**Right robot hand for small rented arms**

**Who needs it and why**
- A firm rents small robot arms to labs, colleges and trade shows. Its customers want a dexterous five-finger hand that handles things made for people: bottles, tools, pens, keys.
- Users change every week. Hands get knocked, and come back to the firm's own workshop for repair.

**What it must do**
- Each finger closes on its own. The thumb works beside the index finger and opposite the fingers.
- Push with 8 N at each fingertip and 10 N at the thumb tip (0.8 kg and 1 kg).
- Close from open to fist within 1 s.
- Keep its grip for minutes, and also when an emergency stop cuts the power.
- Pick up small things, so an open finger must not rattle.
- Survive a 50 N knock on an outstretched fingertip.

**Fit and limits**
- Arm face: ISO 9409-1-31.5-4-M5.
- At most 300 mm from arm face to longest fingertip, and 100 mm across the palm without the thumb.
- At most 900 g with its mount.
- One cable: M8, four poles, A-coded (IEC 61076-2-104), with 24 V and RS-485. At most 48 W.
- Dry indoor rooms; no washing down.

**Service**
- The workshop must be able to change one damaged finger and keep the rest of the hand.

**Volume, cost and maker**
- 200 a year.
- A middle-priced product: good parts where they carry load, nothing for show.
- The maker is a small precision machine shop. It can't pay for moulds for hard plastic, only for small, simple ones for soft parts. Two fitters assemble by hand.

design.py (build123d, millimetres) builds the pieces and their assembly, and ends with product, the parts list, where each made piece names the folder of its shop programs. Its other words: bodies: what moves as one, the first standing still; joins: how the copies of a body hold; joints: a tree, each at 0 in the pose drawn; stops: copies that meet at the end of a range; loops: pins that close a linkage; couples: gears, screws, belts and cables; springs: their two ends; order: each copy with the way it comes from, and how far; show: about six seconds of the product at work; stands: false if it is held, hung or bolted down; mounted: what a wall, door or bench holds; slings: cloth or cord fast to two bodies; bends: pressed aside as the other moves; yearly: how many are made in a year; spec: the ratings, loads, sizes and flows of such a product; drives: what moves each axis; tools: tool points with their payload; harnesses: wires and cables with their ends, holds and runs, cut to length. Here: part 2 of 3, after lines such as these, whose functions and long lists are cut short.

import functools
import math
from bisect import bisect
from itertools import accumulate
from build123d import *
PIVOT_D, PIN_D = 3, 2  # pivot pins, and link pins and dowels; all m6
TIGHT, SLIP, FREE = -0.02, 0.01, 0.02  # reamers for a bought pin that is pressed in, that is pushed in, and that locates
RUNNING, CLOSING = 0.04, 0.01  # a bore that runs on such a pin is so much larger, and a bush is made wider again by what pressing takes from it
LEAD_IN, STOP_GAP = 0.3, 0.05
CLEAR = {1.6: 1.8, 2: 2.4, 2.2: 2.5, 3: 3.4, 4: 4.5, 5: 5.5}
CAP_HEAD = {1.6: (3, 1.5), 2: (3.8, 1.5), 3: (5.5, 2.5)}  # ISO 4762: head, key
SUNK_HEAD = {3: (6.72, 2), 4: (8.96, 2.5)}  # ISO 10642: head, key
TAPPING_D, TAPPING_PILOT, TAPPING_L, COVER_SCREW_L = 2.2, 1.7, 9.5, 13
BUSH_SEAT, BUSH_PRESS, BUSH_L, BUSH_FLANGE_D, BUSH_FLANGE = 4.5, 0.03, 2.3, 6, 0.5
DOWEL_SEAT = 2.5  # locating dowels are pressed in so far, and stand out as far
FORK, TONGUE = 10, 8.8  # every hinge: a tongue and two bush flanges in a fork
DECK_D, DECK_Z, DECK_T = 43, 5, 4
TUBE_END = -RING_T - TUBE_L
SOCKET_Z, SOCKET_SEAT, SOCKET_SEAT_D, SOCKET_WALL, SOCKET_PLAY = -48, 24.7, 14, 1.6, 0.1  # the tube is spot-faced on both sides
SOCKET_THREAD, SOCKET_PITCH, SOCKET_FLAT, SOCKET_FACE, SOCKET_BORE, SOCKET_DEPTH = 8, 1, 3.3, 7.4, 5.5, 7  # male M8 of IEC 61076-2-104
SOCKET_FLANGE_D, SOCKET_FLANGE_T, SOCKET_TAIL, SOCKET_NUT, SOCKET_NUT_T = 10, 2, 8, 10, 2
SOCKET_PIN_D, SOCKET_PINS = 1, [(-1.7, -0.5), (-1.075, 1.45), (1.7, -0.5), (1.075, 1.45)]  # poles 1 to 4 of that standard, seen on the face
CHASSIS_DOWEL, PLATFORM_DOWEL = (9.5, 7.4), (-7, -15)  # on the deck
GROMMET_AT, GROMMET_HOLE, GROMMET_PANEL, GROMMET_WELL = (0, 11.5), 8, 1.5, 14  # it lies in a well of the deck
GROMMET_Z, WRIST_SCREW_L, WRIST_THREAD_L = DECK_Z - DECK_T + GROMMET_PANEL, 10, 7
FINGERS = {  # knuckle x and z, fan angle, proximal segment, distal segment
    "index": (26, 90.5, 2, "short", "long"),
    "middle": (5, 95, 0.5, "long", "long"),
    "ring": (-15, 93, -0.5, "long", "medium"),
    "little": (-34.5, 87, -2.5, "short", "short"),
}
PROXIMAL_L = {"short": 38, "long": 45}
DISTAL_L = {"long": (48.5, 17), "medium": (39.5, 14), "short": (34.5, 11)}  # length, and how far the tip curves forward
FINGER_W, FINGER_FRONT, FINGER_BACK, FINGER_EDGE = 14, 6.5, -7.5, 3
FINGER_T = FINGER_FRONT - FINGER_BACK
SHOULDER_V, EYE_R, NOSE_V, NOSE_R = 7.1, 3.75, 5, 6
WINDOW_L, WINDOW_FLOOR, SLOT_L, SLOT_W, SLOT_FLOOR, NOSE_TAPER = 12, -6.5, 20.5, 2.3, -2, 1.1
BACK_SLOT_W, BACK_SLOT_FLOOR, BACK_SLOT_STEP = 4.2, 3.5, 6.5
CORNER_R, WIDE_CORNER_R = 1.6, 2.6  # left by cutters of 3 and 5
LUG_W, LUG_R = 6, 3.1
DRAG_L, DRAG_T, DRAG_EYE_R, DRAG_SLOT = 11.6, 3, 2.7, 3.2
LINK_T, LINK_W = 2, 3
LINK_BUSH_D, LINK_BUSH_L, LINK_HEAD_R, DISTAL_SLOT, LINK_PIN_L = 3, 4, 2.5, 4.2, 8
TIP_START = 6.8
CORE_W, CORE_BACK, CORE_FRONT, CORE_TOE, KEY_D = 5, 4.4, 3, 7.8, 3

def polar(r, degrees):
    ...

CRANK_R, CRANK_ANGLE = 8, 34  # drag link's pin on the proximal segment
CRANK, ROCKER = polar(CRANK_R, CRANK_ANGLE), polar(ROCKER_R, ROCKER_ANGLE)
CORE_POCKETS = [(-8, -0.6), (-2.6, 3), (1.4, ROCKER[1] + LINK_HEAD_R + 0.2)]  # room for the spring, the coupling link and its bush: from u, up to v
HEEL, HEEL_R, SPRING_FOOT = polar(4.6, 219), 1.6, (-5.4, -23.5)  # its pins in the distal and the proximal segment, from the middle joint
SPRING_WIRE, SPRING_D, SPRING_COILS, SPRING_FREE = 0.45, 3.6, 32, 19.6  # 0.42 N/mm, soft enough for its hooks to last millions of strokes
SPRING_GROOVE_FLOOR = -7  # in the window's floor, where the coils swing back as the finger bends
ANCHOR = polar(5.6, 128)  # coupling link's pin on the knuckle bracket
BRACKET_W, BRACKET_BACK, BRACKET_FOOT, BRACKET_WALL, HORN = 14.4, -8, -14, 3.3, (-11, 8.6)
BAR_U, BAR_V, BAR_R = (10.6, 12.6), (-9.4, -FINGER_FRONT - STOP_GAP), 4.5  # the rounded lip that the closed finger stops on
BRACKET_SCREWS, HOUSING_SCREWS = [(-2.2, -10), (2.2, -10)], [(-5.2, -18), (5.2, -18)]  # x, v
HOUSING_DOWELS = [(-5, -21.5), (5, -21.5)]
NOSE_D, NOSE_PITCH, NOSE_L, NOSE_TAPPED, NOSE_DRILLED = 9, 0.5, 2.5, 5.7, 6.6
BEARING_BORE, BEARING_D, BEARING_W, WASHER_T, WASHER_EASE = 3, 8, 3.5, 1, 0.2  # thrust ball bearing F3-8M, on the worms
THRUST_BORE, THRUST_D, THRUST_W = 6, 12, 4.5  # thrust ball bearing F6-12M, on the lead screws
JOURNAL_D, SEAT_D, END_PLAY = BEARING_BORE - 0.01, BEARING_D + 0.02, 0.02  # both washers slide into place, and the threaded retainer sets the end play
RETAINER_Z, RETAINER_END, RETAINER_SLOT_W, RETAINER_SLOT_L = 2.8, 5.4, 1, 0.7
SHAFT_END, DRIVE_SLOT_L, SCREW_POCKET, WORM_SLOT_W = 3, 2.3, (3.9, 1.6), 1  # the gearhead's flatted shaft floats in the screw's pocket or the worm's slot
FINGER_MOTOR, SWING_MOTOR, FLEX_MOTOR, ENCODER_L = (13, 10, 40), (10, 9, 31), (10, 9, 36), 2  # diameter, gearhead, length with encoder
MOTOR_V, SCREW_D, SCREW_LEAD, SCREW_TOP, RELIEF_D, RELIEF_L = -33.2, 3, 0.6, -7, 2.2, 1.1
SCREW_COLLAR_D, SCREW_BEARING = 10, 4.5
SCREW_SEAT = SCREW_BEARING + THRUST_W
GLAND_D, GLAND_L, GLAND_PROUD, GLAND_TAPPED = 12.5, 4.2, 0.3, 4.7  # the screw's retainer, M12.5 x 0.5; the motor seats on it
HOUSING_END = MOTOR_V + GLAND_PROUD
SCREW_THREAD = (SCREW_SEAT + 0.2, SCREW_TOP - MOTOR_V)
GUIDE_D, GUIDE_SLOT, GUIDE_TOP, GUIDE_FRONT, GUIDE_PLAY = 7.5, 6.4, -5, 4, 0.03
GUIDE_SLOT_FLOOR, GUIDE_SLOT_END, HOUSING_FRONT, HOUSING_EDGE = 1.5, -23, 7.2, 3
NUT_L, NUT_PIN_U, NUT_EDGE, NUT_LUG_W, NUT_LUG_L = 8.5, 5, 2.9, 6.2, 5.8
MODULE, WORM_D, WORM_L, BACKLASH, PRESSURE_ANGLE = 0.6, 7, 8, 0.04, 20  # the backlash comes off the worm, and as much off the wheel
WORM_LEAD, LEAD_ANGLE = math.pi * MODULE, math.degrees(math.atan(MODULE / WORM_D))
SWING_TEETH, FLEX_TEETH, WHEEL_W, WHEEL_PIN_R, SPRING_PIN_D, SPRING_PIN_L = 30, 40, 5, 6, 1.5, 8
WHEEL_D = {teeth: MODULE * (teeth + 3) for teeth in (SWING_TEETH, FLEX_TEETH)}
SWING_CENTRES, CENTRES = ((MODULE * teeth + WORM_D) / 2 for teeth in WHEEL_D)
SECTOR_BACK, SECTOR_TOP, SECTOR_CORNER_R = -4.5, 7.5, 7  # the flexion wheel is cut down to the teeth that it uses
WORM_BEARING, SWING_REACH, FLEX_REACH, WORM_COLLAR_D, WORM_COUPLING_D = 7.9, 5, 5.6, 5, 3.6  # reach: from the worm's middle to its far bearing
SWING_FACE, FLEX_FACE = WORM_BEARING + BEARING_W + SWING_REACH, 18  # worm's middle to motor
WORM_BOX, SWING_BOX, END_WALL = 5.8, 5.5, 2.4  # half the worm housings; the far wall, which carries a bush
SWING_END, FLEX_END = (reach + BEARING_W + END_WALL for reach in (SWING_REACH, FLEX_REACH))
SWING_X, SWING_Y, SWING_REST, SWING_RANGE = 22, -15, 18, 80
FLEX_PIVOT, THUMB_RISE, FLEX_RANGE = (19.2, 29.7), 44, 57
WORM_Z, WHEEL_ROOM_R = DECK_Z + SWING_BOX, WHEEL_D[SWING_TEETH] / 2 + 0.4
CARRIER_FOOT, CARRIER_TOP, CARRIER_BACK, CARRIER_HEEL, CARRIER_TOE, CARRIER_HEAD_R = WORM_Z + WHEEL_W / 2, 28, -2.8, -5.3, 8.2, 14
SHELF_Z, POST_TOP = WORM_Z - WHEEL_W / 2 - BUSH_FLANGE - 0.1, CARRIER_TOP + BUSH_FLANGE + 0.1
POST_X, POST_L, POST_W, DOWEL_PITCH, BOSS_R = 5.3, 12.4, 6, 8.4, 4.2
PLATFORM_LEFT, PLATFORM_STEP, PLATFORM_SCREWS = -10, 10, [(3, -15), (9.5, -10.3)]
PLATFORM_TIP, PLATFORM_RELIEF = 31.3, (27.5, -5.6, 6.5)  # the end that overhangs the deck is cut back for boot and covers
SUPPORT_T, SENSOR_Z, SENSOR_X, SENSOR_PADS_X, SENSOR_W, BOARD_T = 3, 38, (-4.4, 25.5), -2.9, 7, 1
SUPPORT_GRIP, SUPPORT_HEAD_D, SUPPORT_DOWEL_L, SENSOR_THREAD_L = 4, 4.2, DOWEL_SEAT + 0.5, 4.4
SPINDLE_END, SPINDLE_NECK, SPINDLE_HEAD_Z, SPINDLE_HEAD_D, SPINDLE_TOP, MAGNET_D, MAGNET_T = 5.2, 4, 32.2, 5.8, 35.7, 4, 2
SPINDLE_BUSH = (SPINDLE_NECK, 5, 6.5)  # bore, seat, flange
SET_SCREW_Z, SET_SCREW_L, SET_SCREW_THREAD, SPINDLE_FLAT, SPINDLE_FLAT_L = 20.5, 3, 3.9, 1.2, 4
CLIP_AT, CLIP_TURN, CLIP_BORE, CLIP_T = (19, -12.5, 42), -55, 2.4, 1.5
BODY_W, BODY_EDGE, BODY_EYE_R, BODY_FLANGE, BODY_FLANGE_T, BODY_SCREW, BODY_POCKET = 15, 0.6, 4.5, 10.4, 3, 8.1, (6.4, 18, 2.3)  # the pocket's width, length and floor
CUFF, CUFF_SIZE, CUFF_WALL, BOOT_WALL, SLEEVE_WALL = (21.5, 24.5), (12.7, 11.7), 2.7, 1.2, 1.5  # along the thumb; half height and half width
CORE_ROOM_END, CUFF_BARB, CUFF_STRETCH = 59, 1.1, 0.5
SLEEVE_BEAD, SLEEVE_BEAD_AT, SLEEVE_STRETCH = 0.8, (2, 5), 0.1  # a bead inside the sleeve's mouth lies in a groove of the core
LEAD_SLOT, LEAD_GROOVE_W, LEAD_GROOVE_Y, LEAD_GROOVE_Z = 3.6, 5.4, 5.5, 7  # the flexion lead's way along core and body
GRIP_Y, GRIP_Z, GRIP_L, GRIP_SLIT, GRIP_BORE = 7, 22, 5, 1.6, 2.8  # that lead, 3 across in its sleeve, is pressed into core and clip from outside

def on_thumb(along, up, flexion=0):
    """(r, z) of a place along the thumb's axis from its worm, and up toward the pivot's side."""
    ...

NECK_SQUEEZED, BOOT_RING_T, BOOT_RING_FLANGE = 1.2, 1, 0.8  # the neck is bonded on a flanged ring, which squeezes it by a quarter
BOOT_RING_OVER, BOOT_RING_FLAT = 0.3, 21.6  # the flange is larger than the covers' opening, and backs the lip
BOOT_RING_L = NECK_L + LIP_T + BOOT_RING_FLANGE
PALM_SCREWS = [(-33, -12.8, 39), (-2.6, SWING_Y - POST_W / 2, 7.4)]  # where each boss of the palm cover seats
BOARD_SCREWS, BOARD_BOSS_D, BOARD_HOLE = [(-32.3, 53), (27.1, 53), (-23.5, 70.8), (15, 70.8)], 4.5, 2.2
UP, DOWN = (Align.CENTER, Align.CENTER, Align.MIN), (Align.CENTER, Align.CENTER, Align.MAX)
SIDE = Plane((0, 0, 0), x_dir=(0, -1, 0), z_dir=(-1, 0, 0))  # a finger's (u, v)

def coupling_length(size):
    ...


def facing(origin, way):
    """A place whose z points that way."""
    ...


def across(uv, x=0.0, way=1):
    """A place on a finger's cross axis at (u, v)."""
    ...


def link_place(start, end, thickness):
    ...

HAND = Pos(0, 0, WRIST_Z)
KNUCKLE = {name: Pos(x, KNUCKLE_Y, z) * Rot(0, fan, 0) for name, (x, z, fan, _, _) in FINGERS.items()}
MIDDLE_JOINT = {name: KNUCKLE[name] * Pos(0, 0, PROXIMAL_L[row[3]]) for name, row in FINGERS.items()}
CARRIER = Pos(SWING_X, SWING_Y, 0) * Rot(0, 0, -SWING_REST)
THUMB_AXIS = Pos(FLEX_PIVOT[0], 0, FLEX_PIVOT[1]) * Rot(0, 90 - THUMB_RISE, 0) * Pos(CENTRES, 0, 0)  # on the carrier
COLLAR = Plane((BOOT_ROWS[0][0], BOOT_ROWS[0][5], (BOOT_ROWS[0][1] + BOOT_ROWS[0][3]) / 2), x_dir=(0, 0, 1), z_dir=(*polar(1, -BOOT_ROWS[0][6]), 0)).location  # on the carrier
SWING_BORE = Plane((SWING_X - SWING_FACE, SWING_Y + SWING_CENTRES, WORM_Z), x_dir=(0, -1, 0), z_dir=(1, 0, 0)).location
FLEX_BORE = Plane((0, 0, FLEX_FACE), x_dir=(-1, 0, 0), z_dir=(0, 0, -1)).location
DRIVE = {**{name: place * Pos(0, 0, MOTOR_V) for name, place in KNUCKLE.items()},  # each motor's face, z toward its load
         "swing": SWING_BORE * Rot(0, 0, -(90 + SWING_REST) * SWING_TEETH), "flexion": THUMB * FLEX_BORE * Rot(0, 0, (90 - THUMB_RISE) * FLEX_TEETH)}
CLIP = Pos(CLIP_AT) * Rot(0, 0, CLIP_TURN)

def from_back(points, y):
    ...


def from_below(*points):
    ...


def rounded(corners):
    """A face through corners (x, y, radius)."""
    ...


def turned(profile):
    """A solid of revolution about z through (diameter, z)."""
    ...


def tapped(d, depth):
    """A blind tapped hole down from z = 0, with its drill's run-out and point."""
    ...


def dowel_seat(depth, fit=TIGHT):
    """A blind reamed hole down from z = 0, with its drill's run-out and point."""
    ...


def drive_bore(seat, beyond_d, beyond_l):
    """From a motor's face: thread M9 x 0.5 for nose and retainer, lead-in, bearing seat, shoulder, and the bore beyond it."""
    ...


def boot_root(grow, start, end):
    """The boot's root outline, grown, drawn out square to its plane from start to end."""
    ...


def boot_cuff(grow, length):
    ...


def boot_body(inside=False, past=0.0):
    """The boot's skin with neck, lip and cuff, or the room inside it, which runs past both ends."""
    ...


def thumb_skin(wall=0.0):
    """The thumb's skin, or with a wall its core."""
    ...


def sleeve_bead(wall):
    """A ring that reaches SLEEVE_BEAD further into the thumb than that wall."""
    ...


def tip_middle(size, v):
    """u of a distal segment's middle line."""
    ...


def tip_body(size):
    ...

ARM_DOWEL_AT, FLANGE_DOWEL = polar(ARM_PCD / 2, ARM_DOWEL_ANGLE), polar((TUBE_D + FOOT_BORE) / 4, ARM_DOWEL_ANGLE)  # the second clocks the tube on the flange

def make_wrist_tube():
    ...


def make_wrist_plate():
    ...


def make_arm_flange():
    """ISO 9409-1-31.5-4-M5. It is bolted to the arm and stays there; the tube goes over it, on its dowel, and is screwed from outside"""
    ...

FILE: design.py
# ================================================================ fingers; each piece's origin is on the joint that carries it
def make_knuckle_bracket():
    top = SHOULDER_V - STOP_GAP  # the proximal segment's shoulder stops here
    with BuildPart() as bracket:
        with BuildSketch(SIDE):
            add(rounded([(BRACKET_BACK, BRACKET_FOOT, 0), (4, BRACKET_FOOT, 0), (6, BAR_V[0], WIDE_CORNER_R), (BAR_U[1], BAR_V[0], 1), (BAR_U[1], BAR_V[1], 0.6),
                         (4, BAR_V[1], WIDE_CORNER_R), (4, 2.6, 4), (-2, top, 3), (BRACKET_BACK, top, WIDE_CORNER_R), (HORN[0] + 1.4, HORN[1], 0.6), (*HORN, 1),
                         (HORN[0], -2, 2), (BRACKET_BACK, -5.2, WIDE_CORNER_R)]))
        extrude(amount=BRACKET_W / 2, both=True)
        with BuildSketch():  # the lip's rounded corners
            with Locations((0, -BAR_U[1])):
                Rectangle(BRACKET_W + 2, 2 * BAR_R)
                RectangleRounded(BRACKET_W, 30, BAR_R, align=(Align.CENTER, Align.MIN), mode=Mode.SUBTRACT)
        extrude(amount=20, both=True, mode=Mode.SUBTRACT)
        with BuildSketch():  # the window that the drive's guide stands in
            with Locations((0, -BAR_U[0])):
                RectangleRounded(FORK, BAR_U[0] - BRACKET_BACK - BRACKET_WALL, WIDE_CORNER_R, align=(Align.CENTER, Align.MIN))
        extrude(amount=20, both=True, mode=Mode.SUBTRACT)
        with Locations((0, 0, BAR_V[1])):
            Box(FORK, 30, 20, align=UP, mode=Mode.SUBTRACT)
        with Locations(across((0, 0))):
            Hole((PIVOT_D + TIGHT) / 2)
        with Locations(across(ANCHOR)):
            Hole((PIN_D + TIGHT) / 2)
        with Locations(*from_back(BRACKET_SCREWS, -BRACKET_BACK)):
            Hole(2 / 2, depth=BRACKET_WALL + 1)
    return bracket.part


def make_drive_housing():
    seat, bore = MOTOR_V + SCREW_SEAT, THRUST_D + FREE
    half, back = FORK / 2 - 0.05, -BRACKET_BACK - BRACKET_WALL - 0.1
    with BuildPart() as housing:
        with BuildSketch(Plane.XY.offset(HOUSING_END)):
            add(rounded([(-BRACKET_W / 2, -HOUSING_FRONT, HOUSING_EDGE), (BRACKET_W / 2, -HOUSING_FRONT, HOUSING_EDGE), (BRACKET_W / 2, -BRACKET_BACK, 0), (-BRACKET_W / 2, -BRACKET_BACK, 0)]))
        extrude(amount=BRACKET_FOOT - HOUSING_END)
        with BuildSketch(Plane.XY.offset(BRACKET_FOOT)):  # the guide, which pilots the knuckle bracket
            add(rounded([(-half, -GUIDE_FRONT, 0.5), (half, -GUIDE_FRONT, 0.5), (half, back, 3), (-half, back, 3)]))
        extrude(amount=GUIDE_TOP - BRACKET_FOOT)
        chamfer(housing.faces().sort_by(Axis.Z)[-1].edges(), LEAD_IN)
        add(turned([(0, HOUSING_END), (GLAND_D, HOUSING_END), (GLAND_D, HOUSING_END + GLAND_TAPPED), (bore, HOUSING_END + GLAND_TAPPED), (bore, seat), (0, seat)]), mode=Mode.SUBTRACT)
        with Locations((0, 0, GUIDE_TOP)):
            CounterSinkHole(GUIDE_D / 2, GUIDE_D / 2 + LEAD_IN, depth=GUIDE_TOP - seat, counter_sink_angle=90)
        with BuildSketch(Plane.XZ.offset(GUIDE_SLOT_FLOOR)):  # keeps the nut from turning
            with Locations((0, GUIDE_SLOT_END)):
                RectangleRounded(GUIDE_SLOT, 30, CORNER_R, align=(Align.CENTER, Align.MIN))
        extrude(amount=HOUSING_FRONT, mode=Mode.SUBTRACT)
        with Locations(*from_back(HOUSING_SCREWS, -BRACKET_BACK)):
            add(tapped(2, 4), mode=Mode.SUBTRACT)
        with Locations(*from_back(HOUSING_DOWELS, -BRACKET_BACK)):
            add(dowel_seat(DOWEL_SEAT), mode=Mode.SUBTRACT)
    return housing.part


NUT_FORK_U = NUT_PIN_U - DRAG_EYE_R - 0.2


def make_drive_nut():
    """z = 0 is the height of its pin"""
    with BuildPart() as nut:
        with Locations((0, 0, NUT_EDGE)):
            Cylinder((GUIDE_D - GUIDE_PLAY) / 2, NUT_L, align=DOWN)
            Box(NUT_LUG_W, NUT_PIN_U + NUT_EDGE, NUT_LUG_L, align=(Align.CENTER, Align.MAX, Align.MAX))
        chamfer(nut.faces().sort_by(Axis.Z)[0].edges(), LEAD_IN)
        with Locations((0, -NUT_FORK_U, 0)):
            Box(DRAG_SLOT, NUT_L, 2 * NUT_L, align=(Align.CENTER, Align.MAX, Align.CENTER), mode=Mode.SUBTRACT)
        Hole(SCREW_D / 2)
        with Locations(across((NUT_PIN_U, 0))):
            Hole((PIVOT_D + TIGHT) / 2)
    return nut.part


SCREW_JOURNAL = [(SCREW_COLLAR_D - RUNNING, SCREW_BEARING), (SCREW_COLLAR_D - RUNNING, SHAFT_END + 0.1), (SCREW_COLLAR_D - RUNNING - 0.2, SHAFT_END)]
SCREW_NECK = [(THRUST_BORE - 0.01 - LEAD_IN, SCREW_THREAD[0] - RELIEF_L), (THRUST_BORE - 0.01, SCREW_THREAD[0] - RELIEF_L - LEAD_IN), (THRUST_BORE - 0.01, SCREW_BEARING)]


def make_lead_screw():
    """M3 x 0.6: a lead angle of 4.2 degrees, so it holds without power. A grip pulls its collar against the thrust bearing"""
    start, top = SCREW_THREAD
    with BuildPart() as screw:
        add(turned([(0, top), (SCREW_D - 2 * LEAD_IN, top), (SCREW_D, top - LEAD_IN), (SCREW_D, start), (RELIEF_D, start), (RELIEF_D, start - RELIEF_L),
                    *SCREW_NECK, *SCREW_JOURNAL, (0, SHAFT_END)]))
        with BuildSketch(Plane.XY.offset(SHAFT_END)):
            SlotOverall(*SCREW_POCKET)
        extrude(amount=DRIVE_SLOT_L, mode=Mode.SUBTRACT)
    return screw.part


CRANK_SLOT_END, SPRING_FOOT_DEPTH = CRANK[1] + DRAG_EYE_R + 1.2, (FINGER_W + SPRING_PIN_L) / 2


def proximal(size):
    length, front, back = PROXIMAL_L[size], FINGER_FRONT, FINGER_BACK
    brow = CRANK[0] + polar(LUG_R, 60)[0], CRANK[1] + polar(LUG_R, 60)[1]
    with BuildPart() as segment:
        with BuildSketch(Plane.XY.offset(SHOULDER_V)):
            with Locations((0, -(front + back) / 2)):
                RectangleRounded(FINGER_W, FINGER_T, FINGER_EDGE)
        extrude(amount=length)
        with BuildSketch(SIDE):
            add(rounded([(back, 0, 0), (front, 0, 0), (front, length + NOSE_V, NOSE_R), (back, length + NOSE_V, NOSE_R)]))
        extrude(amount=FINGER_W, both=True, mode=Mode.INTERSECT)
        with BuildSketch(Plane.XZ):  # the cheeks draw in above the middle joint
            Polygon((FINGER_W / 2, length + 1.8), (FINGER_W / 2, length + NOSE_V + 0.2), (FINGER_W / 2 - NOSE_TAPER, length + NOSE_V + 0.2), align=None)
            mirror(about=Plane.YZ)
        extrude(amount=FINGER_T, both=True, mode=Mode.SUBTRACT)
        with BuildSketch(SIDE):  # tongue; its front is hollowed for the nut's guide, its back for the coupling link's pin
            Circle(EYE_R)
            add(rounded([(0, 0, 0), (EYE_R, 0, 0), (EYE_R + 0.3, 4.3, 3), (front, SHOULDER_V, 0), (0, SHOULDER_V + 1, 0), (back + 2, SHOULDER_V, 0), (-2, SHOULDER_V, CORNER_R), (-2, 3.5, CORNER_R), (*polar(EYE_R, 142), 0)]))
        extrude(amount=TONGUE / 2, both=True)
        with BuildSketch(SIDE):  # crank
            with Locations(Rot(0, 0, CRANK_ANGLE) * Pos(CRANK_R / 2, 0)):
                SlotCenterToCenter(CRANK_R, 2 * LUG_R)
            add(rounded([(*CRANK, 0), (*brow, 0), (front, brow[1] + (brow[0] - front) * math.tan(math.radians(30)), CORNER_R), (front, SHOULDER_V + 3, 0), (0, SHOULDER_V, 0)]))
        extrude(amount=LUG_W / 2, both=True)
        for floor, width, corner, start, end in ((WINDOW_FLOOR, FORK, CORNER_R, length - WINDOW_L, length + 10), (SPRING_GROOVE_FLOOR, BACK_SLOT_W, CORNER_R, length - WINDOW_L, length + 10),
                                                 (SLOT_FLOOR, SLOT_W, 1.05, length - SLOT_L, length), (0, DRAG_SLOT, 1.05, -10, CRANK_SLOT_END)):
            with BuildSketch(Plane.XZ.offset(floor)):  # from the palm side: window, spring's groove, link slot, crank slot
                with Locations((0, (start + end) / 2)):
                    RectangleRounded(width, end - start, corner)
            extrude(amount=2 * FINGER_T, mode=Mode.SUBTRACT)
        for floor, width, start, end in ((BACK_SLOT_FLOOR, BACK_SLOT_W, BACK_SLOT_STEP, length - WINDOW_L + CORNER_R), (0, BACK_SLOT_W, -10, length - WINDOW_L), (0, FORK, length - 1, length + 10)):
            with BuildSketch(Plane.XZ.offset(floor)):  # from the back: the way of coupling link and spring, shallower behind the crank, and the fork's mouth
                with Locations((0, (start + end) / 2)):
                    RectangleRounded(width, end - start, CORNER_R)
            extrude(amount=-FINGER_T, mode=Mode.SUBTRACT)
        for at, d in (((0, 0), BUSH_SEAT), (CRANK, PIVOT_D + TIGHT), ((0, length), PIVOT_D + TIGHT)):
            with Locations(across(at)):
                Hole(d / 2)
        with Locations(across((SPRING_FOOT[0], length + SPRING_FOOT[1]), FINGER_W / 2)):
            Hole(SPRING_PIN_D / 2, depth=SPRING_FOOT_DEPTH)
    return segment.part


def make_finger_proximal_short():
    return proximal("short")


def make_finger_proximal_long():
    return proximal("long")


def key_holes(size):
    """(u, v) of the holes that key the rubber to a distal core."""
    return [(tip_middle(size, v) - 0.2, v) for v in (DISTAL_L[size][0] * 0.5, DISTAL_L[size][0] - 9.5)]


def distal_blade(size):
    """The part of a distal core that the rubber is moulded round"""
    knee, end, toe = DISTAL_L[size][0] * 0.5, DISTAL_L[size][0] - 4.5, CORE_TOE - 2.55
    at_knee, at_end = tip_middle(size, knee) - 0.4, tip_middle(size, end) - 0.4
    with BuildPart(mode=Mode.PRIVATE) as blade:
        with BuildSketch(SIDE):
            add(rounded([(-CORE_BACK, TIP_START, 0), (-CORE_BACK, TIP_START - 1, 0), (toe, TIP_START - 1, 0), (toe, TIP_START, 0), (CORE_FRONT, TIP_START, CORNER_R),
                         (at_knee + 3.7, knee, 15), (at_end + 3.2, end, 2), (at_end - 3.2, end, 2), (at_knee - 3.7, knee, 20)]))
            with Locations(*key_holes(size)):
                Circle(KEY_D / 2, mode=Mode.SUBTRACT)
        extrude(amount=CORE_W / 2, both=True)
    return blade.part


def distal_tongue():
    u, v = HEEL[0] - HEEL_R, HEEL[1] - HEEL_R
    with BuildPart(mode=Mode.PRIVATE) as tongue:
        with BuildSketch(SIDE):
            add(rounded([(-CORE_BACK, TIP_START, 0), (u, 0, 10), (u, v, HEEL_R), (2.4, v, CORE_BACK - 0.1), (CORE_TOE, 2.2, 2.5), (CORE_TOE, TIP_START, 2.5)]))
        extrude(amount=TONGUE / 2, both=True)
    return tongue.part


def distal_core(size):
    with BuildPart() as core:
        add(distal_tongue())
        add(distal_blade(size))
        for u, v in CORE_POCKETS:
            with BuildSketch(Plane.XY.offset(v)):
                with Locations((0, -u)):
                    RectangleRounded(DISTAL_SLOT, 20, CORNER_R, align=(Align.CENTER, Align.MAX))
            extrude(amount=-20, mode=Mode.SUBTRACT)
        for at, d in (((0, 0), BUSH_SEAT), (ROCKER, PIN_D + TIGHT), (HEEL, SPRING_PIN_D)):
            with Locations(across(at)):
                Hole(d / 2)
    return core.part


def make_finger_core_long():
    return distal_core("long")


def make_finger_core_medium():
    return distal_core("medium")


def make_finger_core_short():
    return distal_core("short")


def fingertip(size):
    with BuildPart() as tip:
        add(tip_body(size))
        add(distal_blade(size), mode=Mode.SUBTRACT)
    return tip.part


def make_fingertip_long():
    return fingertip("long")


def make_fingertip_medium():
    return fingertip("medium")


def make_fingertip_short():
    return fingertip("short")


DRAG_BORE, LINK_BUSH_BORE, LINK_BUSH_PRESS = PIVOT_D + 0.03, PIN_D + RUNNING + CLOSING, 0.015


def link(length, width, thickness, eye_r, bore):
    with BuildPart() as bar:
        with BuildSketch() as outline:
            with Locations((length / 2, 0)):
                Rectangle(length, width)
            with Locations((0, 0), (length, 0)):
                Circle(eye_r)
                Circle(bore / 2, mode=Mode.SUBTRACT)
            if width < 2 * eye_r:
                fillet([v for v in outline.vertices() if abs(abs(v.Y) - width / 2) < 1e-3], 3)
        extrude(amount=thickness)
    return bar.part


def make_drag_link():
    """Bearing bronze, greased, on hardened pins: 19 MPa in the eyes at the pad's rated force."""
    return link(DRAG_L, 2 * DRAG_EYE_R, DRAG_T, DRAG_EYE_R, DRAG_BORE)


def make_coupling_link_short():
    return link(coupling_length("short"), LINK_W, LINK_T, LINK_HEAD_R, LINK_BUSH_D)


def make_coupling_link_long():
    return link(coupling_length("long"), LINK_W, LINK_T, LINK_HEAD_R, LINK_BUSH_D)


def plain_bush():
    with BuildPart() as bush:
        Cylinder((LINK_BUSH_D + LINK_BUSH_PRESS) / 2, LINK_BUSH_L, align=UP)
        chamfer(bush.edges().filter_by(GeomType.CIRCLE).sort_by(Axis.Z)[-1], LEAD_IN / 2)
        Hole(LINK_BUSH_BORE / 2)
    return bush.part


def make_link_bush():
    """Pressed into the coupling link's head, which it keeps in the middle of its pocket; greased."""
    return plain_bush()


def make_anchor_bush():
    """Pressed into the coupling link's foot; greased"""
    return plain_bush()


HOOK = (SPRING_PIN_D + SPRING_WIRE) / 2
SPRING_L = math.dist(HEEL, SPRING_FOOT) + 2 * HOOK  # from hook to hook, with the finger open
SPRING_PLACE = link_place(SPRING_FOOT, HEEL, 0) * Plane.YZ.offset(-HOOK).location


def make_finger_spring():
    """Hooked on a pin at each end"""
    with BuildPart() as spring:
        Cylinder(SPRING_D / 2, SPRING_L, align=UP)
        Hole(SPRING_D / 2 - SPRING_WIRE)
        with Locations(*from_back([(0, HOOK), (0, SPRING_L - HOOK)], 0)):  # the hooks' eyes
            Hole((SPRING_PIN_D + FREE) / 2)
    return spring.part


COLLAR_SEAT = SHAFT_END - END_PLAY
GLAND_RIM = [(GLAND_D - 2 * LEAD_IN, GLAND_L), (GLAND_D, GLAND_L - LEAD_IN)]
SCREW_RETAINER = [*GLAND_RIM, (GLAND_D, 0), (NOSE_D, 0), (NOSE_D, COLLAR_SEAT), (SCREW_COLLAR_D, COLLAR_SEAT), (SCREW_COLLAR_D, GLAND_L)]
RETAINER_PILOT = [(BEARING_D - 0.02 - 2 * LEAD_IN, WORM_BEARING), (BEARING_D - 0.02, WORM_BEARING - LEAD_IN), (BEARING_D - 0.02, RETAINER_END), (NOSE_D - 2 * LEAD_IN, RETAINER_END), (NOSE_D, RETAINER_END - LEAD_IN)]
WORM_COUPLING_END = SHAFT_END + DRIVE_SLOT_L + 0.3
WORM_RETAINER = [*RETAINER_PILOT, (NOSE_D, RETAINER_Z), (WORM_COUPLING_D, RETAINER_Z), (WORM_COUPLING_D, WORM_COUPLING_END), (BEARING_BORE + FREE, WORM_COUPLING_END), (BEARING_BORE + FREE, WORM_BEARING)]


def retainer(profile, foot):
    """A threaded bush: it is run in by its slot until the shaft has no end play, eased, and set in thread lock"""
    with BuildPart() as bush:
        add(turned(profile))
        with Locations((0, 0, foot)):
            Box(2 * NOSE_D, RETAINER_SLOT_W, 2 * RETAINER_SLOT_L, mode=Mode.SUBTRACT)
    return bush.part


def make_screw_retainer():
    return retainer(SCREW_RETAINER, 0)


def make_worm_retainer():
    return retainer(WORM_RETAINER, RETAINER_Z)


BUSH_EASE = RUNNING + 2 * CLOSING


def bush_profile(seat, flange):
    """(diameter, z) of a flanged bush's outside; z = 0 is under the flange."""
    d = seat + BUSH_PRESS
    return [(d - LEAD_IN, -BUSH_L), (d, LEAD_IN - BUSH_L), (d, 0), (flange, 0), (flange, BUSH_FLANGE - LEAD_IN), (flange - 2 * LEAD_IN, BUSH_FLANGE)]


def flanged_bush(bore, seat, flange):
    """Bored 0.06 over: once it is pressed in, it runs on an m6 pin with 0.04 of play; greased"""
    with BuildPart() as bush:
        add(turned([*bush_profile(seat, flange), (bore + BUSH_EASE, BUSH_FLANGE), (bore + BUSH_EASE, -BUSH_L)]))
    return bush.part


def make_pivot_bush():
    return flanged_bush(PIVOT_D, BUSH_SEAT, BUSH_FLANGE_D)


# ================================================================ thumb
POST_DOWELS = [(POST_X + side * DOWEL_PITCH / 2, SWING_Y) for side in (-1, 1)]
PLATFORM_END = SWING_X + SWING_END

def make_thumb_platform():
    """Worm housing, lower swing bearing and the post for the upper one"""
    face, front, back = SWING_X - SWING_FACE, SWING_Y - POST_W / 2, SWING_Y + POST_W / 2
    box_front, box_back = SWING_Y + SWING_CENTRES - SEAT_D / 2 - 1, SWING_Y + SWING_CENTRES + SWING_BOX
    with BuildPart() as platform:
        with BuildSketch(Plane.XY.offset(DECK_Z)):
            add(rounded([(PLATFORM_LEFT, front, 1), (SWING_X - 6, front, WIDE_CORNER_R), (SWING_X - 3, SWING_Y - BOSS_R, 3), (SWING_X + BOSS_R, SWING_Y - BOSS_R, 4), (SWING_X + BOSS_R, box_front, WIDE_CORNER_R),
                         (PLATFORM_TIP, box_front, 1), (PLATFORM_END, box_front + 1.8, 0), (PLATFORM_END, box_back, 2), (face, box_back, 0.6), (face, back, 0), (PLATFORM_LEFT, back, 1)]))
        extrude(amount=WORM_Z + SWING_BOX - DECK_Z)
        x, y, z = PLATFORM_RELIEF
        with BuildSketch(Plane.XY.offset(z)):
            add(rounded([(x, front, 0), (PLATFORM_END, front, 0), (PLATFORM_END, box_back, 0), (PLATFORM_TIP, box_back, 0), (PLATFORM_TIP, y, 0), (x, y, CORNER_R)]))
        extrude(amount=DECK_Z - z, mode=Mode.SUBTRACT)
        with Locations((POST_X - POST_L / 2, SWING_Y, PLATFORM_STEP)):
            Box(20, 10, 20, align=(Align.MAX, Align.CENTER, Align.MIN), mode=Mode.SUBTRACT)
        with Locations((POST_X, SWING_Y, DECK_Z)):
            Box(POST_L, POST_W, POST_TOP - DECK_Z, align=UP)
        with Locations((SWING_X, SWING_Y, SHELF_Z)):
            Cylinder(WHEEL_ROOM_R, 30, align=UP, mode=Mode.SUBTRACT)
            Hole(BUSH_SEAT / 2)
        with Locations(SWING_BORE):
            add(drive_bore(SWING_FACE + SWING_END - END_WALL, BUSH_SEAT, END_WALL), mode=Mode.SUBTRACT)
        with Locations(*[(x, y, POST_TOP) for x, y in POST_DOWELS]):
            add(dowel_seat(DOWEL_SEAT), mode=Mode.SUBTRACT)
        with Locations((POST_X, SWING_Y, POST_TOP)):
            add(tapped(2, 5), mode=Mode.SUBTRACT)
        with Locations(*from_below(PLATFORM_DOWEL)):
            add(dowel_seat(DOWEL_SEAT), mode=Mode.SUBTRACT)
        with Locations(*from_below(*PLATFORM_SCREWS)):
            add(tapped(3, WRIST_THREAD_L), mode=Mode.SUBTRACT)
        with Locations(facing(PALM_SCREWS[1], (0, -1, 0))):
            add(tapped(1.6, 3.8), mode=Mode.SUBTRACT)
    return platform.part


STOP_EAR, STOP_PIN_L, STOP_OFF = 3.2, 6, (TONGUE + PIVOT_D) / 2 + STOP_GAP
SWING_STOP = tuple((CARRIER * Pos(-STOP_OFF * math.tan(math.radians(SWING_RANGE / 2)), -STOP_OFF)).position)[:2]  # the carrier's flank meets it at both ends


def make_swing_support():
    """Upper swing bearing, with the pad for the angle sensor and the ear for the stop pin"""
    left, right, front, back, (x, y) = POST_X - POST_L / 2, SWING_X + BOSS_R, SWING_Y - SENSOR_W / 2, SWING_Y + SENSOR_W / 2, SWING_STOP
    with BuildPart() as support:
        with BuildSketch(Plane.XY.offset(POST_TOP)):
            add(rounded([(left, front, 1), (x - 2 * STOP_EAR, front, 6), (x - STOP_EAR / 2, y - STOP_EAR, 3), (x + STOP_EAR / 2, y - STOP_EAR, 3), (right, front + 0.8, 3.4), (right, back, 3.4), (left, back, 1)]))
        extrude(amount=SENSOR_Z - POST_TOP)
        with Locations((left + POST_L, SWING_Y, POST_TOP + SUPPORT_T)):
            Box(20, 20, 10, align=(Align.MIN, Align.CENTER, Align.MIN), mode=Mode.SUBTRACT)
        with Locations((POST_X, front, POST_TOP + SUPPORT_T)):
            Box(20, 10, 10, align=(Align.CENTER, Align.MAX, Align.MIN), mode=Mode.SUBTRACT)
        for at, d in (((SWING_X, SWING_Y), SPINDLE_BUSH[1]), (SWING_STOP, PIVOT_D + TIGHT)):
            with Locations((*at, POST_TOP)):
                Hole(d / 2)
        with Locations((POST_X, SWING_Y, SENSOR_Z)):
            CounterBoreHole(CLEAR[2] / 2, SUPPORT_HEAD_D / 2, SENSOR_Z - POST_TOP - SUPPORT_GRIP)
        with Locations(*[facing((*at, POST_TOP), (0, 0, -1)) for at in POST_DOWELS]):
            add(dowel_seat(SUPPORT_DOWEL_L, FREE), mode=Mode.SUBTRACT)
        with Locations(*[(*at, SENSOR_Z) for at in POST_DOWELS]):  # the sensor's screws stand over the dowels
            add(tapped(2, SENSOR_THREAD_L), mode=Mode.SUBTRACT)
    return support.part


FLEX_PIN = (FLEX_PIVOT[0] + WHEEL_PIN_R, FLEX_PIVOT[1])
STOP_UP = WORM_BOX + STOP_GAP  # the floor of the body's fork stops on a flat of the carrier's head at each end
FLEX_STOP, CLOSED_STOP = on_thumb(-8, STOP_UP), on_thumb(5.8, STOP_UP, FLEX_RANGE)
WHEEL_SLOT, WHEEL_SLOT_FROM, SPRING_PIN_HOLE = WHEEL_W + 0.2, FLEX_PIVOT[0] + SECTOR_BACK - 0.1, 4.5
SET_SCREW = facing((0, -TONGUE / 2, SET_SCREW_Z), (0, -1, 0))


def make_thumb_carrier():
    nose = on_thumb((CENTRES - STOP_UP) * math.tan(math.radians(FLEX_RANGE / 2)), STOP_UP)
    with BuildPart() as carrier:
        with BuildSketch(Plane.XZ):
            add(rounded([(CARRIER_HEEL, CARRIER_FOOT, 0), (CARRIER_TOE, CARRIER_FOOT, 0), (CARRIER_TOE, FLEX_STOP[1], WIDE_CORNER_R), (*FLEX_STOP, 1), (*nose, CARRIER_HEAD_R), (*CLOSED_STOP, 0.8),
                         (FLEX_PIVOT[0], CLOSED_STOP[1], 5), (CARRIER_TOE, CARRIER_TOP, WIDE_CORNER_R), (CARRIER_HEEL, CARRIER_TOP, 0)]))
            for at, d in ((FLEX_PIVOT, PIVOT_D + TIGHT), (FLEX_PIN, SPRING_PIN_D)):
                with Locations(at):
                    Circle(d / 2, mode=Mode.SUBTRACT)
        extrude(amount=TONGUE / 2, both=True)
        with Locations((CARRIER_BACK, 0, CARRIER_FOOT)):  # clears the index finger's motor
            Box(5, TONGUE, 30, align=(Align.MAX, Align.MIN, Align.MIN), mode=Mode.SUBTRACT)
        with Locations((WHEEL_SLOT_FROM, 0, CARRIER_FOOT)):
            Box(30, WHEEL_SLOT, 30, align=(Align.MIN, Align.CENTER, Align.MIN), mode=Mode.SUBTRACT)
        with Locations((0, 0, CARRIER_TOP)):
            Hole(PIVOT_D / 2)
        with Locations(SET_SCREW):
            add(tapped(3, SET_SCREW_THREAD), mode=Mode.SUBTRACT)
        with Locations((WHEEL_PIN_R, 0, CARRIER_FOOT)):
            Hole(SPRING_PIN_D / 2, depth=SPRING_PIN_HOLE)
    return carrier.part


def make_thumb_body():
    """z runs along the worm from its middle, and the pivot lies on -x"""
    end, flange, eye = -FLEX_END, FLEX_FACE - BODY_FLANGE_T, -CENTRES - BODY_EYE_R
    with BuildPart() as body:
        with BuildSketch(Plane.XZ):
            add(rounded([(-WORM_BOX, end, 1), (WORM_BOX, end, 1), (WORM_BOX, flange, 0), (BODY_FLANGE, flange, 0), (BODY_FLANGE, FLEX_FACE, 0), (-BODY_FLANGE, FLEX_FACE, 0), (-BODY_FLANGE, flange - 2, 4),
                         (eye, 2.5, BODY_EYE_R), (eye, -3.6, BODY_EYE_R), (-WORM_BOX, -7.5, WIDE_CORNER_R)]))
        extrude(amount=BODY_W / 2, both=True)
        chamfer(body.faces().filter_by(Axis.Y).edges(), BODY_EDGE)  # boot and lead slide over these edges
        with Locations(facing((-CENTRES, 0, 0), (0, 1, 0))):
            Hole(BUSH_SEAT / 2)
        with BuildSketch(Plane.XZ.offset(-LEAD_GROOVE_Y)):
            with Locations((0, FLEX_FACE)):
                RectangleRounded(LEAD_GROOVE_W, 2 * (FLEX_FACE - LEAD_GROOVE_Z), WIDE_CORNER_R)
        extrude(amount=-BODY_W, mode=Mode.SUBTRACT)
        with BuildSketch(Plane.YZ.offset(-WORM_BOX)):  # fork
            with Locations((0, flange)):
                RectangleRounded(FORK, 40, WIDE_CORNER_R, align=(Align.CENTER, Align.MAX))
        extrude(amount=eye, mode=Mode.SUBTRACT)
        with BuildSketch(Plane.YZ.offset(-BODY_POCKET[2])):  # the sector reaches the worm through here
            RectangleRounded(*BODY_POCKET[:2], CORNER_R)
        extrude(amount=eye, mode=Mode.SUBTRACT)
        with Locations(FLEX_BORE):
            add(drive_bore(FLEX_FACE + FLEX_END - END_WALL, BUSH_SEAT, END_WALL), mode=Mode.SUBTRACT)
        with Locations((-BODY_SCREW, 0, FLEX_FACE), (BODY_SCREW, 0, FLEX_FACE)):
            Hole(CLEAR[TAPPING_D] / 2, depth=BODY_FLANGE_T + 1)
    return body.part


WORM_TIP_D, WORM_ROOT_D = WORM_D + 1.5 * MODULE, WORM_D - 2.5 * MODULE  # a stub thread, which passes the bearing seat


def worm_gap(d):
    """Width of the worm's groove at that diameter."""
    return WORM_LEAD / 2 + BACKLASH + (d - WORM_D) * math.tan(math.radians(PRESSURE_ANGLE))


def worm_profile(middle, reach):
    """(diameter, z) of a worm's blank, from its far end."""
    top, low, high = middle + reach + BEARING_W + END_WALL + LEAD_IN, middle - WORM_L / 2, middle + WORM_L / 2
    return [(JOURNAL_D - 2 * LEAD_IN, top), (JOURNAL_D, top - LEAD_IN), (JOURNAL_D, middle + reach), (WORM_COLLAR_D, middle + reach), (WORM_COLLAR_D, high), (WORM_TIP_D, high), (WORM_TIP_D, low),
            (WORM_COLLAR_D, low), (WORM_COLLAR_D, WORM_BEARING + BEARING_W), (JOURNAL_D, WORM_BEARING + BEARING_W), (JOURNAL_D, SHAFT_END + LEAD_IN), (JOURNAL_D - 2 * LEAD_IN, SHAFT_END)]


def worm(middle, reach):
    """One start, right hand, hardened and polished; it runs in two bronze bushes, between two thrust bearings"""
    blank, turns = worm_profile(middle, reach), 3
    with BuildPart(mode=Mode.PRIVATE) as groove:
        with BuildLine():
            path = Helix(WORM_LEAD, WORM_LEAD, WORM_D / 2)
        with BuildSketch(Plane.XZ):
            Polygon(*[(d / 2, side * worm_gap(d) / 2) for d, side in ((WORM_ROOT_D, -1), (WORM_TIP_D + 0.3, -1), (WORM_TIP_D + 0.3, 1), (WORM_ROOT_D, 1))], align=None)
        sweep(path=path, is_frenet=True)
    with BuildPart() as shaft:
        add(turned([(0, blank[0][1]), *blank, (0, SHAFT_END)]), rotation=(0, 0, 90))
        for k in range(-turns, turns):
            with Locations((0, 0, middle + k * WORM_LEAD)):
                add(groove.part, mode=Mode.SUBTRACT)
        with Locations((0, 0, SHAFT_END)):
            Box(WORM_COLLAR_D, WORM_SLOT_W, 2 * DRIVE_SLOT_L, mode=Mode.SUBTRACT)
    return shaft.part


def make_swing_worm():
    return worm(SWING_FACE, SWING_REACH)


def make_flexion_worm():
    return worm(FLEX_FACE, FLEX_REACH)


THROAT_R = WORM_D / 2 + 1.25 * MODULE  # the hob is the worm with its tip clearance, fed in at the wheel's middle plane


def throat(z):
    """How much further out the wheel's tooth gaps lie at z than in its middle plane."""
    return THROAT_R - math.sqrt(THROAT_R**2 - z**2)


def wheel_gap(teeth, z):
    """An involute tooth gap at z; a tooth stands on +x in the middle plane."""
    pitch_r, shift = MODULE * teeth / 2, throat(z)
    base_r, root_r, out_r = pitch_r * math.cos(math.radians(PRESSURE_ANGLE)), pitch_r - 1.25 * MODULE + shift, WHEEL_D[teeth] / 2 + 0.06
    middle = 180 / teeth + math.degrees(z * math.tan(math.radians(LEAD_ANGLE)) / pitch_r)

    def flank(r, side):
        roll = [math.acos(min(base_r / radius, 1)) for radius in (pitch_r, r)]
        half = (WORM_LEAD / 4 + BACKLASH / 2 - shift * math.tan(roll[0])) / pitch_r - math.tan(roll[0]) + roll[0] + math.tan(roll[1]) - roll[1]
        return Vector(*polar(r, middle + side * math.degrees(half)), z)

    left, right = ([flank(r, side) for r in (root_r, (root_r + out_r) / 2, out_r)] for side in (-1, 1))
    return Wire([Edge.make_three_point_arc(*left), Edge.make_line(left[-1], right[-1]), Edge.make_three_point_arc(*right[::-1]), Edge.make_line(right[0], left[0])])


def worm_wheel(teeth):
    """Throated, so that its teeth wrap round the worm and bear along a line"""
    half, throat_r, out_r = WHEEL_W / 2, MODULE * (teeth + 2) / 2, WHEEL_D[teeth] / 2
    land = math.sqrt(THROAT_R**2 - (THROAT_R + throat_r - out_r) ** 2)
    gap = Solid.make_loft([wheel_gap(teeth, (half + 0.1) * k / 3) for k in range(-3, 4)])
    with BuildPart(mode=Mode.PRIVATE) as wheel:
        with BuildSketch(Plane.XZ):
            with BuildLine():
                rim = ThreePointArc((out_r, -land), (throat_r, 0), (out_r, land))
                Polyline(rim @ 1, (out_r, half), (0, half), (0, -half), (out_r, -half), rim @ 0)
            make_face()
        revolve(axis=Axis.Z)
        with PolarLocations(0, teeth):
            add(gap, mode=Mode.SUBTRACT)
        Hole((PIVOT_D + SLIP) / 2)
        with Locations((WHEEL_PIN_R, 0)):
            Hole(SPRING_PIN_D / 2)
    return wheel.part


def make_worm_wheel():
    return worm_wheel(SWING_TEETH)


def sector_outline():
    out = WHEEL_D[FLEX_TEETH] / 2 + 1
    return rounded([(SECTOR_BACK, -out, 0), (out, -out, 0), (out, SECTOR_TOP, 0), (SECTOR_BACK, SECTOR_TOP, SECTOR_CORNER_R)])


def make_worm_sector():
    """With all four fingers' rated force on the thumb, one tooth alone is bent to 145 MPa"""
    with BuildPart() as sector:
        add(worm_wheel(FLEX_TEETH))
        extrude(sector_outline(), amount=WHEEL_W, both=True, mode=Mode.INTERSECT)
    return sector.part


SPINDLE_PROFILE = [(JOURNAL_D - 2 * LEAD_IN, SPINDLE_END), (JOURNAL_D, SPINDLE_END + LEAD_IN), (JOURNAL_D, CARRIER_TOP), (SPINDLE_NECK - LEAD_IN, CARRIER_TOP), (SPINDLE_NECK - 0.01, CARRIER_TOP + LEAD_IN),
                   (SPINDLE_NECK - 0.01, SPINDLE_HEAD_Z), (SPINDLE_HEAD_D, SPINDLE_HEAD_Z), (SPINDLE_HEAD_D, SPINDLE_TOP)]
MAGNET_SEAT = MAGNET_D + 0.1


def make_swing_spindle():
    """It slides in until its neck stands on the carrier, which sets the magnet's gap; a set screw on the flat holds it"""
    with BuildPart() as spindle:
        add(turned([(0, SPINDLE_END), *SPINDLE_PROFILE, (0, SPINDLE_TOP)]))
        with Locations((0, 0, SPINDLE_TOP)):
            Hole(MAGNET_SEAT / 2, depth=MAGNET_T)
        with Locations((0, -SPINDLE_FLAT, SET_SCREW_Z)):
            Box(SPINDLE_NECK, 1, SPINDLE_FLAT_L, align=(Align.CENTER, Align.MAX, Align.CENTER), mode=Mode.SUBTRACT)
    return spindle.part


def make_spindle_bush():
    return flanged_bush(*SPINDLE_BUSH)


SENSOR_HOLES = [(x - SWING_X, 0) for x, _ in POST_DOWELS]


def make_sensor_board():
    """The origin is on the swing axis"""
    with BuildPart() as board:
        with BuildSketch():
            with Locations((sum(SENSOR_X) / 2 - SWING_X, 0)):
                Rectangle(SENSOR_X[1] - SENSOR_X[0], SENSOR_W)
            with Locations(*SENSOR_HOLES):
                Circle(BOARD_HOLE / 2, mode=Mode.SUBTRACT)
        extrude(amount=BOARD_T)
    return board.part


def make_lead_clip():
    """Holds the thumb's lead next to the swing axis"""
    base = SENSOR_Z + BOARD_T
    with BuildPart() as clip:
        with BuildSketch(Plane.XY.offset(base)):
            with Locations((POST_X - POST_L / 2, SWING_Y)):
                RectangleRounded(CLIP_AT[0] - POST_X + POST_L / 2 + 1, POST_W, 1, align=(Align.MIN, Align.CENTER))
            with Locations(*POST_DOWELS):
                Circle(CLEAR[2] / 2, mode=Mode.SUBTRACT)
        extrude(amount=CLIP_T)
        with BuildSketch(Plane(CLIP * Plane.YZ.location)):
            add(rounded([(-2.5, base - CLIP_AT[2], 0), (2.5, base - CLIP_AT[2], 0), (2.5, 2.1, 1), (-2.5, 2.1, 1)]))
            Circle(GRIP_BORE / 2, mode=Mode.SUBTRACT)
            Rectangle(GRIP_SLIT, 3, align=(Align.CENTER, Align.MIN), mode=Mode.SUBTRACT)
        extrude(amount=1.5, both=True)
    return clip.part


def make_thumb_core():
    """On the carrier's axes, like sleeve and boot"""
    with BuildPart() as core:
        add(thumb_skin(SLEEVE_WALL))
        add(sleeve_bead(SLEEVE_WALL), mode=Mode.SUBTRACT)
        add(boot_cuff(-CUFF_WALL, CUFF[1] - CUFF[0]))
        add(boot_cuff(CUFF_BARB - CUFF_WALL, -1))  # the barb that the cuff snaps behind
        with BuildSketch(Plane(THUMB_AXIS * Pos(0, 0, FLEX_FACE))):
            SlotOverall(2 * BODY_FLANGE, BODY_W - 1)
        extrude(amount=CUFF[0] - FLEX_FACE - 0.5)
        with Locations(THUMB_AXIS * Pos(0, 0, FLEX_FACE)):
            Hole(FLEX_MOTOR[0] / 2 + 0.3, depth=CORE_ROOM_END - FLEX_FACE)
            for width, start, end in ((LEAD_SLOT, FLEX_FACE, GRIP_Z - GRIP_L / 2), (GRIP_SLIT, FLEX_FACE, CORE_ROOM_END), (LEAD_SLOT, GRIP_Z + GRIP_L / 2, CORE_ROOM_END)):
                with Locations((0, 0, start - FLEX_FACE)):  # open all along, so that the core slides on past the motor's wires
                    Box(width, 15, end - start, align=(Align.CENTER, Align.MIN, Align.MIN), mode=Mode.SUBTRACT)
            with Locations((0, GRIP_Y, GRIP_Z - FLEX_FACE)):
                Cylinder(GRIP_BORE / 2, GRIP_L, mode=Mode.SUBTRACT)
            with Locations((-BODY_SCREW, 0), (BODY_SCREW, 0)):
                Hole(TAPPING_PILOT / 2, depth=TAPPING_L - BODY_FLANGE_T + 1)
    return core.part


def sleeve_inside():
    return thumb_skin(SLEEVE_WALL + SLEEVE_STRETCH) - sleeve_bead(SLEEVE_WALL + SLEEVE_STRETCH)


def make_thumb_sleeve():
    with BuildPart() as sleeve:
        add(thumb_skin())
        add(sleeve_inside(), mode=Mode.SUBTRACT)
    return sleeve.part


def make_bellows_boot():
    with BuildPart() as boot:
        add(boot_body())
        add(boot_body(True, 1), mode=Mode.SUBTRACT)  # the cuff is stretched over the core
    return boot.part


def make_boot_ring():
    """z = 0 is the mouth of the covers' collar"""
    with BuildPart() as backing:
        for grow, top, mode in ((-NECK_SQUEEZED, 0, Mode.ADD), (BOOT_RING_OVER, BOOT_RING_FLANGE - BOOT_RING_L, Mode.ADD), (-NECK_SQUEEZED - BOOT_RING_T, 0, Mode.SUBTRACT)):
            add(COLLAR.inverse() * boot_root(grow, -BOOT_RING_L, top), mode=mode)
        split(bisect_by=Plane.YZ.offset(-BOOT_RING_FLAT))  # the palm cover's floor slides in under this flat
    return backing.part


# ================================================================ bought parts
def gearmotor(d, gearhead, length):
    """Threaded nose, planetary head, coreless motor and encoder cap; z = 0 is the face that seats."""
    with BuildPart() as motor:
        add(turned([(BEARING_BORE + 0.06, -3), (BEARING_BORE + 0.06, NOSE_L), (NOSE_D - 0.6, NOSE_L), (NOSE_D, NOSE_L - 0.3), (NOSE_D, 0), (d, 0), (d, 0.3 - gearhead), (d - 0.6, -gearhead), (d, -0.3 - gearhead),
                    (d, ENCODER_L - length), (d - 2, ENCODER_L - length), (d - 2, 0.3 - length), (d - 2.6, -length), (0, -length), (0, -3)]))
    return motor.part


def motor_shaft(slot):
    with BuildPart() as shaft:
        with Locations((0, 0, -2.9)):
            Cylinder(BEARING_BORE / 2, SHAFT_END + DRIVE_SLOT_L + 2.7, align=UP)
        with Locations(*[(0, side * (slot / 2 + 0.98), SHAFT_END - 0.2) for side in (-1, 1)]):
            Box(4, 2, 4, align=UP, mode=Mode.SUBTRACT)
    return shaft.part


def shaft_washer(bore, outside, width):
    """With the balls and their cage; z = 0 lies on the shaft's collar."""
    d, cage, top = outside - WASHER_EASE, bore + WASHER_EASE, width - WASHER_T - END_PLAY / 2
    with BuildPart() as washer:
        add(turned([(bore, 0), (d, 0), (d, WASHER_T), (d - WASHER_EASE, WASHER_T), (d - WASHER_EASE, top), (cage, top), (cage, WASHER_T), (bore, WASHER_T)]))
    return washer.part


def housing_washer(bore, outside, width):
    with BuildPart() as washer:
        with Locations((0, 0, width)):
            Cylinder(outside / 2, WASHER_T, align=DOWN)
            Hole((bore + WASHER_EASE) / 2)
    return washer.part


def cap_screw(d, length):
    head, key = CAP_HEAD[d]
    with BuildPart() as screw:
        add(turned([(0, d), (head - 0.2 * d, d), (head, 0.9 * d), (head, 0), (d, 0), (d, 0.12 * d - length), (0.76 * d, -length), (0, -length)]))
        with BuildSketch(Plane.XY.offset(d)):
            RegularPolygon(key / 2, 6, major_radius=False)
        extrude(amount=-0.55 * d, mode=Mode.SUBTRACT)
    return screw.part


def sunk_screw(d, length):
    head, key = SUNK_HEAD[d]
    with BuildPart() as screw:
        add(turned([(0, 0), (head, 0), (d, (d - head) / 2), (d, 0.1 * d - length), (0.8 * d, -length), (0, -length)]))
        with BuildSketch():
            RegularPolygon(key / 2, 6, major_radius=False)
        extrude(amount=-0.44 * d, mode=Mode.SUBTRACT)
    return screw.part


def make_set_screw():
    with BuildPart() as screw:
        add(turned([(0, 0), (3, 0), (3, 0.36 - SET_SCREW_L), (2.3, -SET_SCREW_L), (0, -SET_SCREW_L)]))
        with BuildSketch():
            RegularPolygon(0.75, 6, major_radius=False)
        extrude(amount=-1.2, mode=Mode.SUBTRACT)
    return screw.part


def tapping_screw(length):
    with BuildPart() as screw:
        add(turned([(0, 1.8), (2.8, 1.8), (4.2, 1.05), (4.2, 0), (TAPPING_D, 0), (TAPPING_D, 1.75 - length), (0.4, -length), (0, -length)]))
        with Locations((0, 0, 1.8)):
            for turn in (0, 90):
                Box(2.2, 0.5, 1.9, rotation=(0, 0, turn), mode=Mode.SUBTRACT)
    return screw.part


def dowel(d, length):
    with BuildPart() as pin:
        Cylinder(d / 2, length, align=UP)
        chamfer(pin.edges().filter_by(GeomType.CIRCLE), min(0.1 * d, 0.3))
    return pin.part


def make_spring_pin():
    with BuildPart() as pin:
        Cylinder(SPRING_PIN_D / 2, SPRING_PIN_L, align=DOWN)
        chamfer(pin.edges().filter_by(GeomType.CIRCLE), 0.35, 0.15)
        Hole(SPRING_PIN_D / 2 - 0.3)
        Box(0.18, SPRING_PIN_D, SPRING_PIN_L, align=(Align.CENTER, Align.MAX, Align.MAX), mode=Mode.SUBTRACT)
    return pin.part


def make_grommet():
    lip, bore = 1.8, 5
    with BuildPart() as grommet:
        with Locations((0, 0, lip / 2), (0, 0, -GROMMET_PANEL - lip / 2)):
            Cylinder(GROMMET_HOLE / 2 + 2, lip)
        fillet(grommet.edges().filter_by(GeomType.CIRCLE), 0.4 * lip)
        Cylinder(GROMMET_HOLE / 2, GROMMET_PANEL, align=DOWN)
        Hole(bore / 2)
        fillet(grommet.edges().filter_by(GeomType.CIRCLE).filter_by(lambda edge: abs(edge.radius - bore / 2) < 0.01), 0.2 * lip)
    return grommet.part


def socket_core():
    """The insert's outline: it is moulded into the shell, with a square collar."""
    with BuildPart(mode=Mode.PRIVATE) as core:
        with Locations((0, 0, -SOCKET_TAIL)):
            Cylinder(SOCKET_BORE / 2, SOCKET_TAIL + SOCKET_FACE - SOCKET_DEPTH, align=UP)
        with Locations((0, 0, -SOCKET_WALL - SOCKET_FLANGE_T / 2)):
            Box(SOCKET_BORE + 0.3, SOCKET_BORE + 0.3, 1)
    return core.part


def make_socket_shell():
    """It goes through the tube from inside; z = 0 is the seat of its nut."""
    back = -SOCKET_WALL - SOCKET_FLANGE_T
    with BuildPart() as shell:
        add(turned([(SOCKET_BORE, SOCKET_FACE), (SOCKET_THREAD - 1, SOCKET_FACE), (SOCKET_THREAD, SOCKET_FACE - 0.5), (SOCKET_THREAD, -SOCKET_WALL), (SOCKET_FLANGE_D, -SOCKET_WALL), (SOCKET_FLANGE_D, back),
                    (SOCKET_THREAD, back), (SOCKET_THREAD, -SOCKET_TAIL), (SOCKET_BORE, -SOCKET_TAIL)]))
        with Locations((0, SOCKET_FLAT, -SOCKET_WALL)):
            Box(SOCKET_THREAD, 2, 20, align=(Align.CENTER, Align.MIN, Align.MIN), mode=Mode.SUBTRACT)
        add(socket_core(), mode=Mode.SUBTRACT)
    return shell.part


def make_socket_insert():
    with BuildPart() as insert:
        add(socket_core())
        with Locations(*SOCKET_PINS):
            Hole(SOCKET_PIN_D / 2)
    return insert.part


def make_socket_contacts():
    with BuildPart() as contacts:
        with BuildSketch(Plane.XY.offset(-SOCKET_TAIL)):
            with Locations(*SOCKET_PINS):
                Circle(SOCKET_PIN_D / 2)
        extrude(amount=SOCKET_TAIL + SOCKET_FACE - 1)
        fillet(contacts.edges().group_by(Axis.Z)[-1], 0.4)
    return contacts.part


def make_socket_nut():
    with BuildPart() as nut:
        with BuildSketch():
            RegularPolygon(SOCKET_NUT / 2, 6, major_radius=False)
            Circle(SOCKET_THREAD / 2, mode=Mode.SUBTRACT)
        extrude(amount=SOCKET_NUT_T)
    return nut.part


# ================================================================ assembly
def fingers_with(column, size):
    return [name for name, row in FINGERS.items() if row[column] == size]


def coupling_place(name):
    return KNUCKLE[name] * link_place(ANCHOR, (ROCKER[0], ROCKER[1] + PROXIMAL_L[FINGERS[name][3]]), LINK_T)


def copies(piece, places):
    return [HAND * place * piece for place in places]


WORM_DRIVES = [(DRIVE["swing"], SWING_FACE + SWING_REACH), (DRIVE["flexion"], FLEX_FACE + FLEX_REACH)]  # and the height of the far bearing
THRUST_PLACES = [DRIVE[name] * Pos(0, 0, SCREW_BEARING) for name in FINGERS]
BEARING_PLACES = [place * facing((0, 0, z), (0, 0, side)) for place, far in WORM_DRIVES for z, side in ((WORM_BEARING + BEARING_W, -1), (far, 1))]
DOWEL_PLACES = [place * seat for place in KNUCKLE.values() for seat in from_back(HOUSING_DOWELS, -BRACKET_BACK)]
DOWEL_PLACES += [*from_below(CHASSIS_DOWEL, PLATFORM_DOWEL), *(Pos(*at, POST_TOP) for at in POST_DOWELS), Pos(*FLANGE_DOWEL, TUBE_END)]
FINGER_JOINTS = [joint[name] for name in FINGERS for joint in (KNUCKLE, MIDDLE_JOINT)]

if __name__ == "__main__":
    bush, m2_screw, long_pin, short_pin = make_pivot_bush(), cap_screw(2, 6), dowel(PIN_D, FINGER_W), dowel(PIN_D, LINK_PIN_L)
    assembly = Compound(children=[
        HAND * make_wrist_plate(),  # Wrist plate-1
        HAND * make_wrist_tube(),  # Wrist tube-1
        HAND * Pos(0, 0, TUBE_END) * make_arm_flange(),  # Arm flange-1
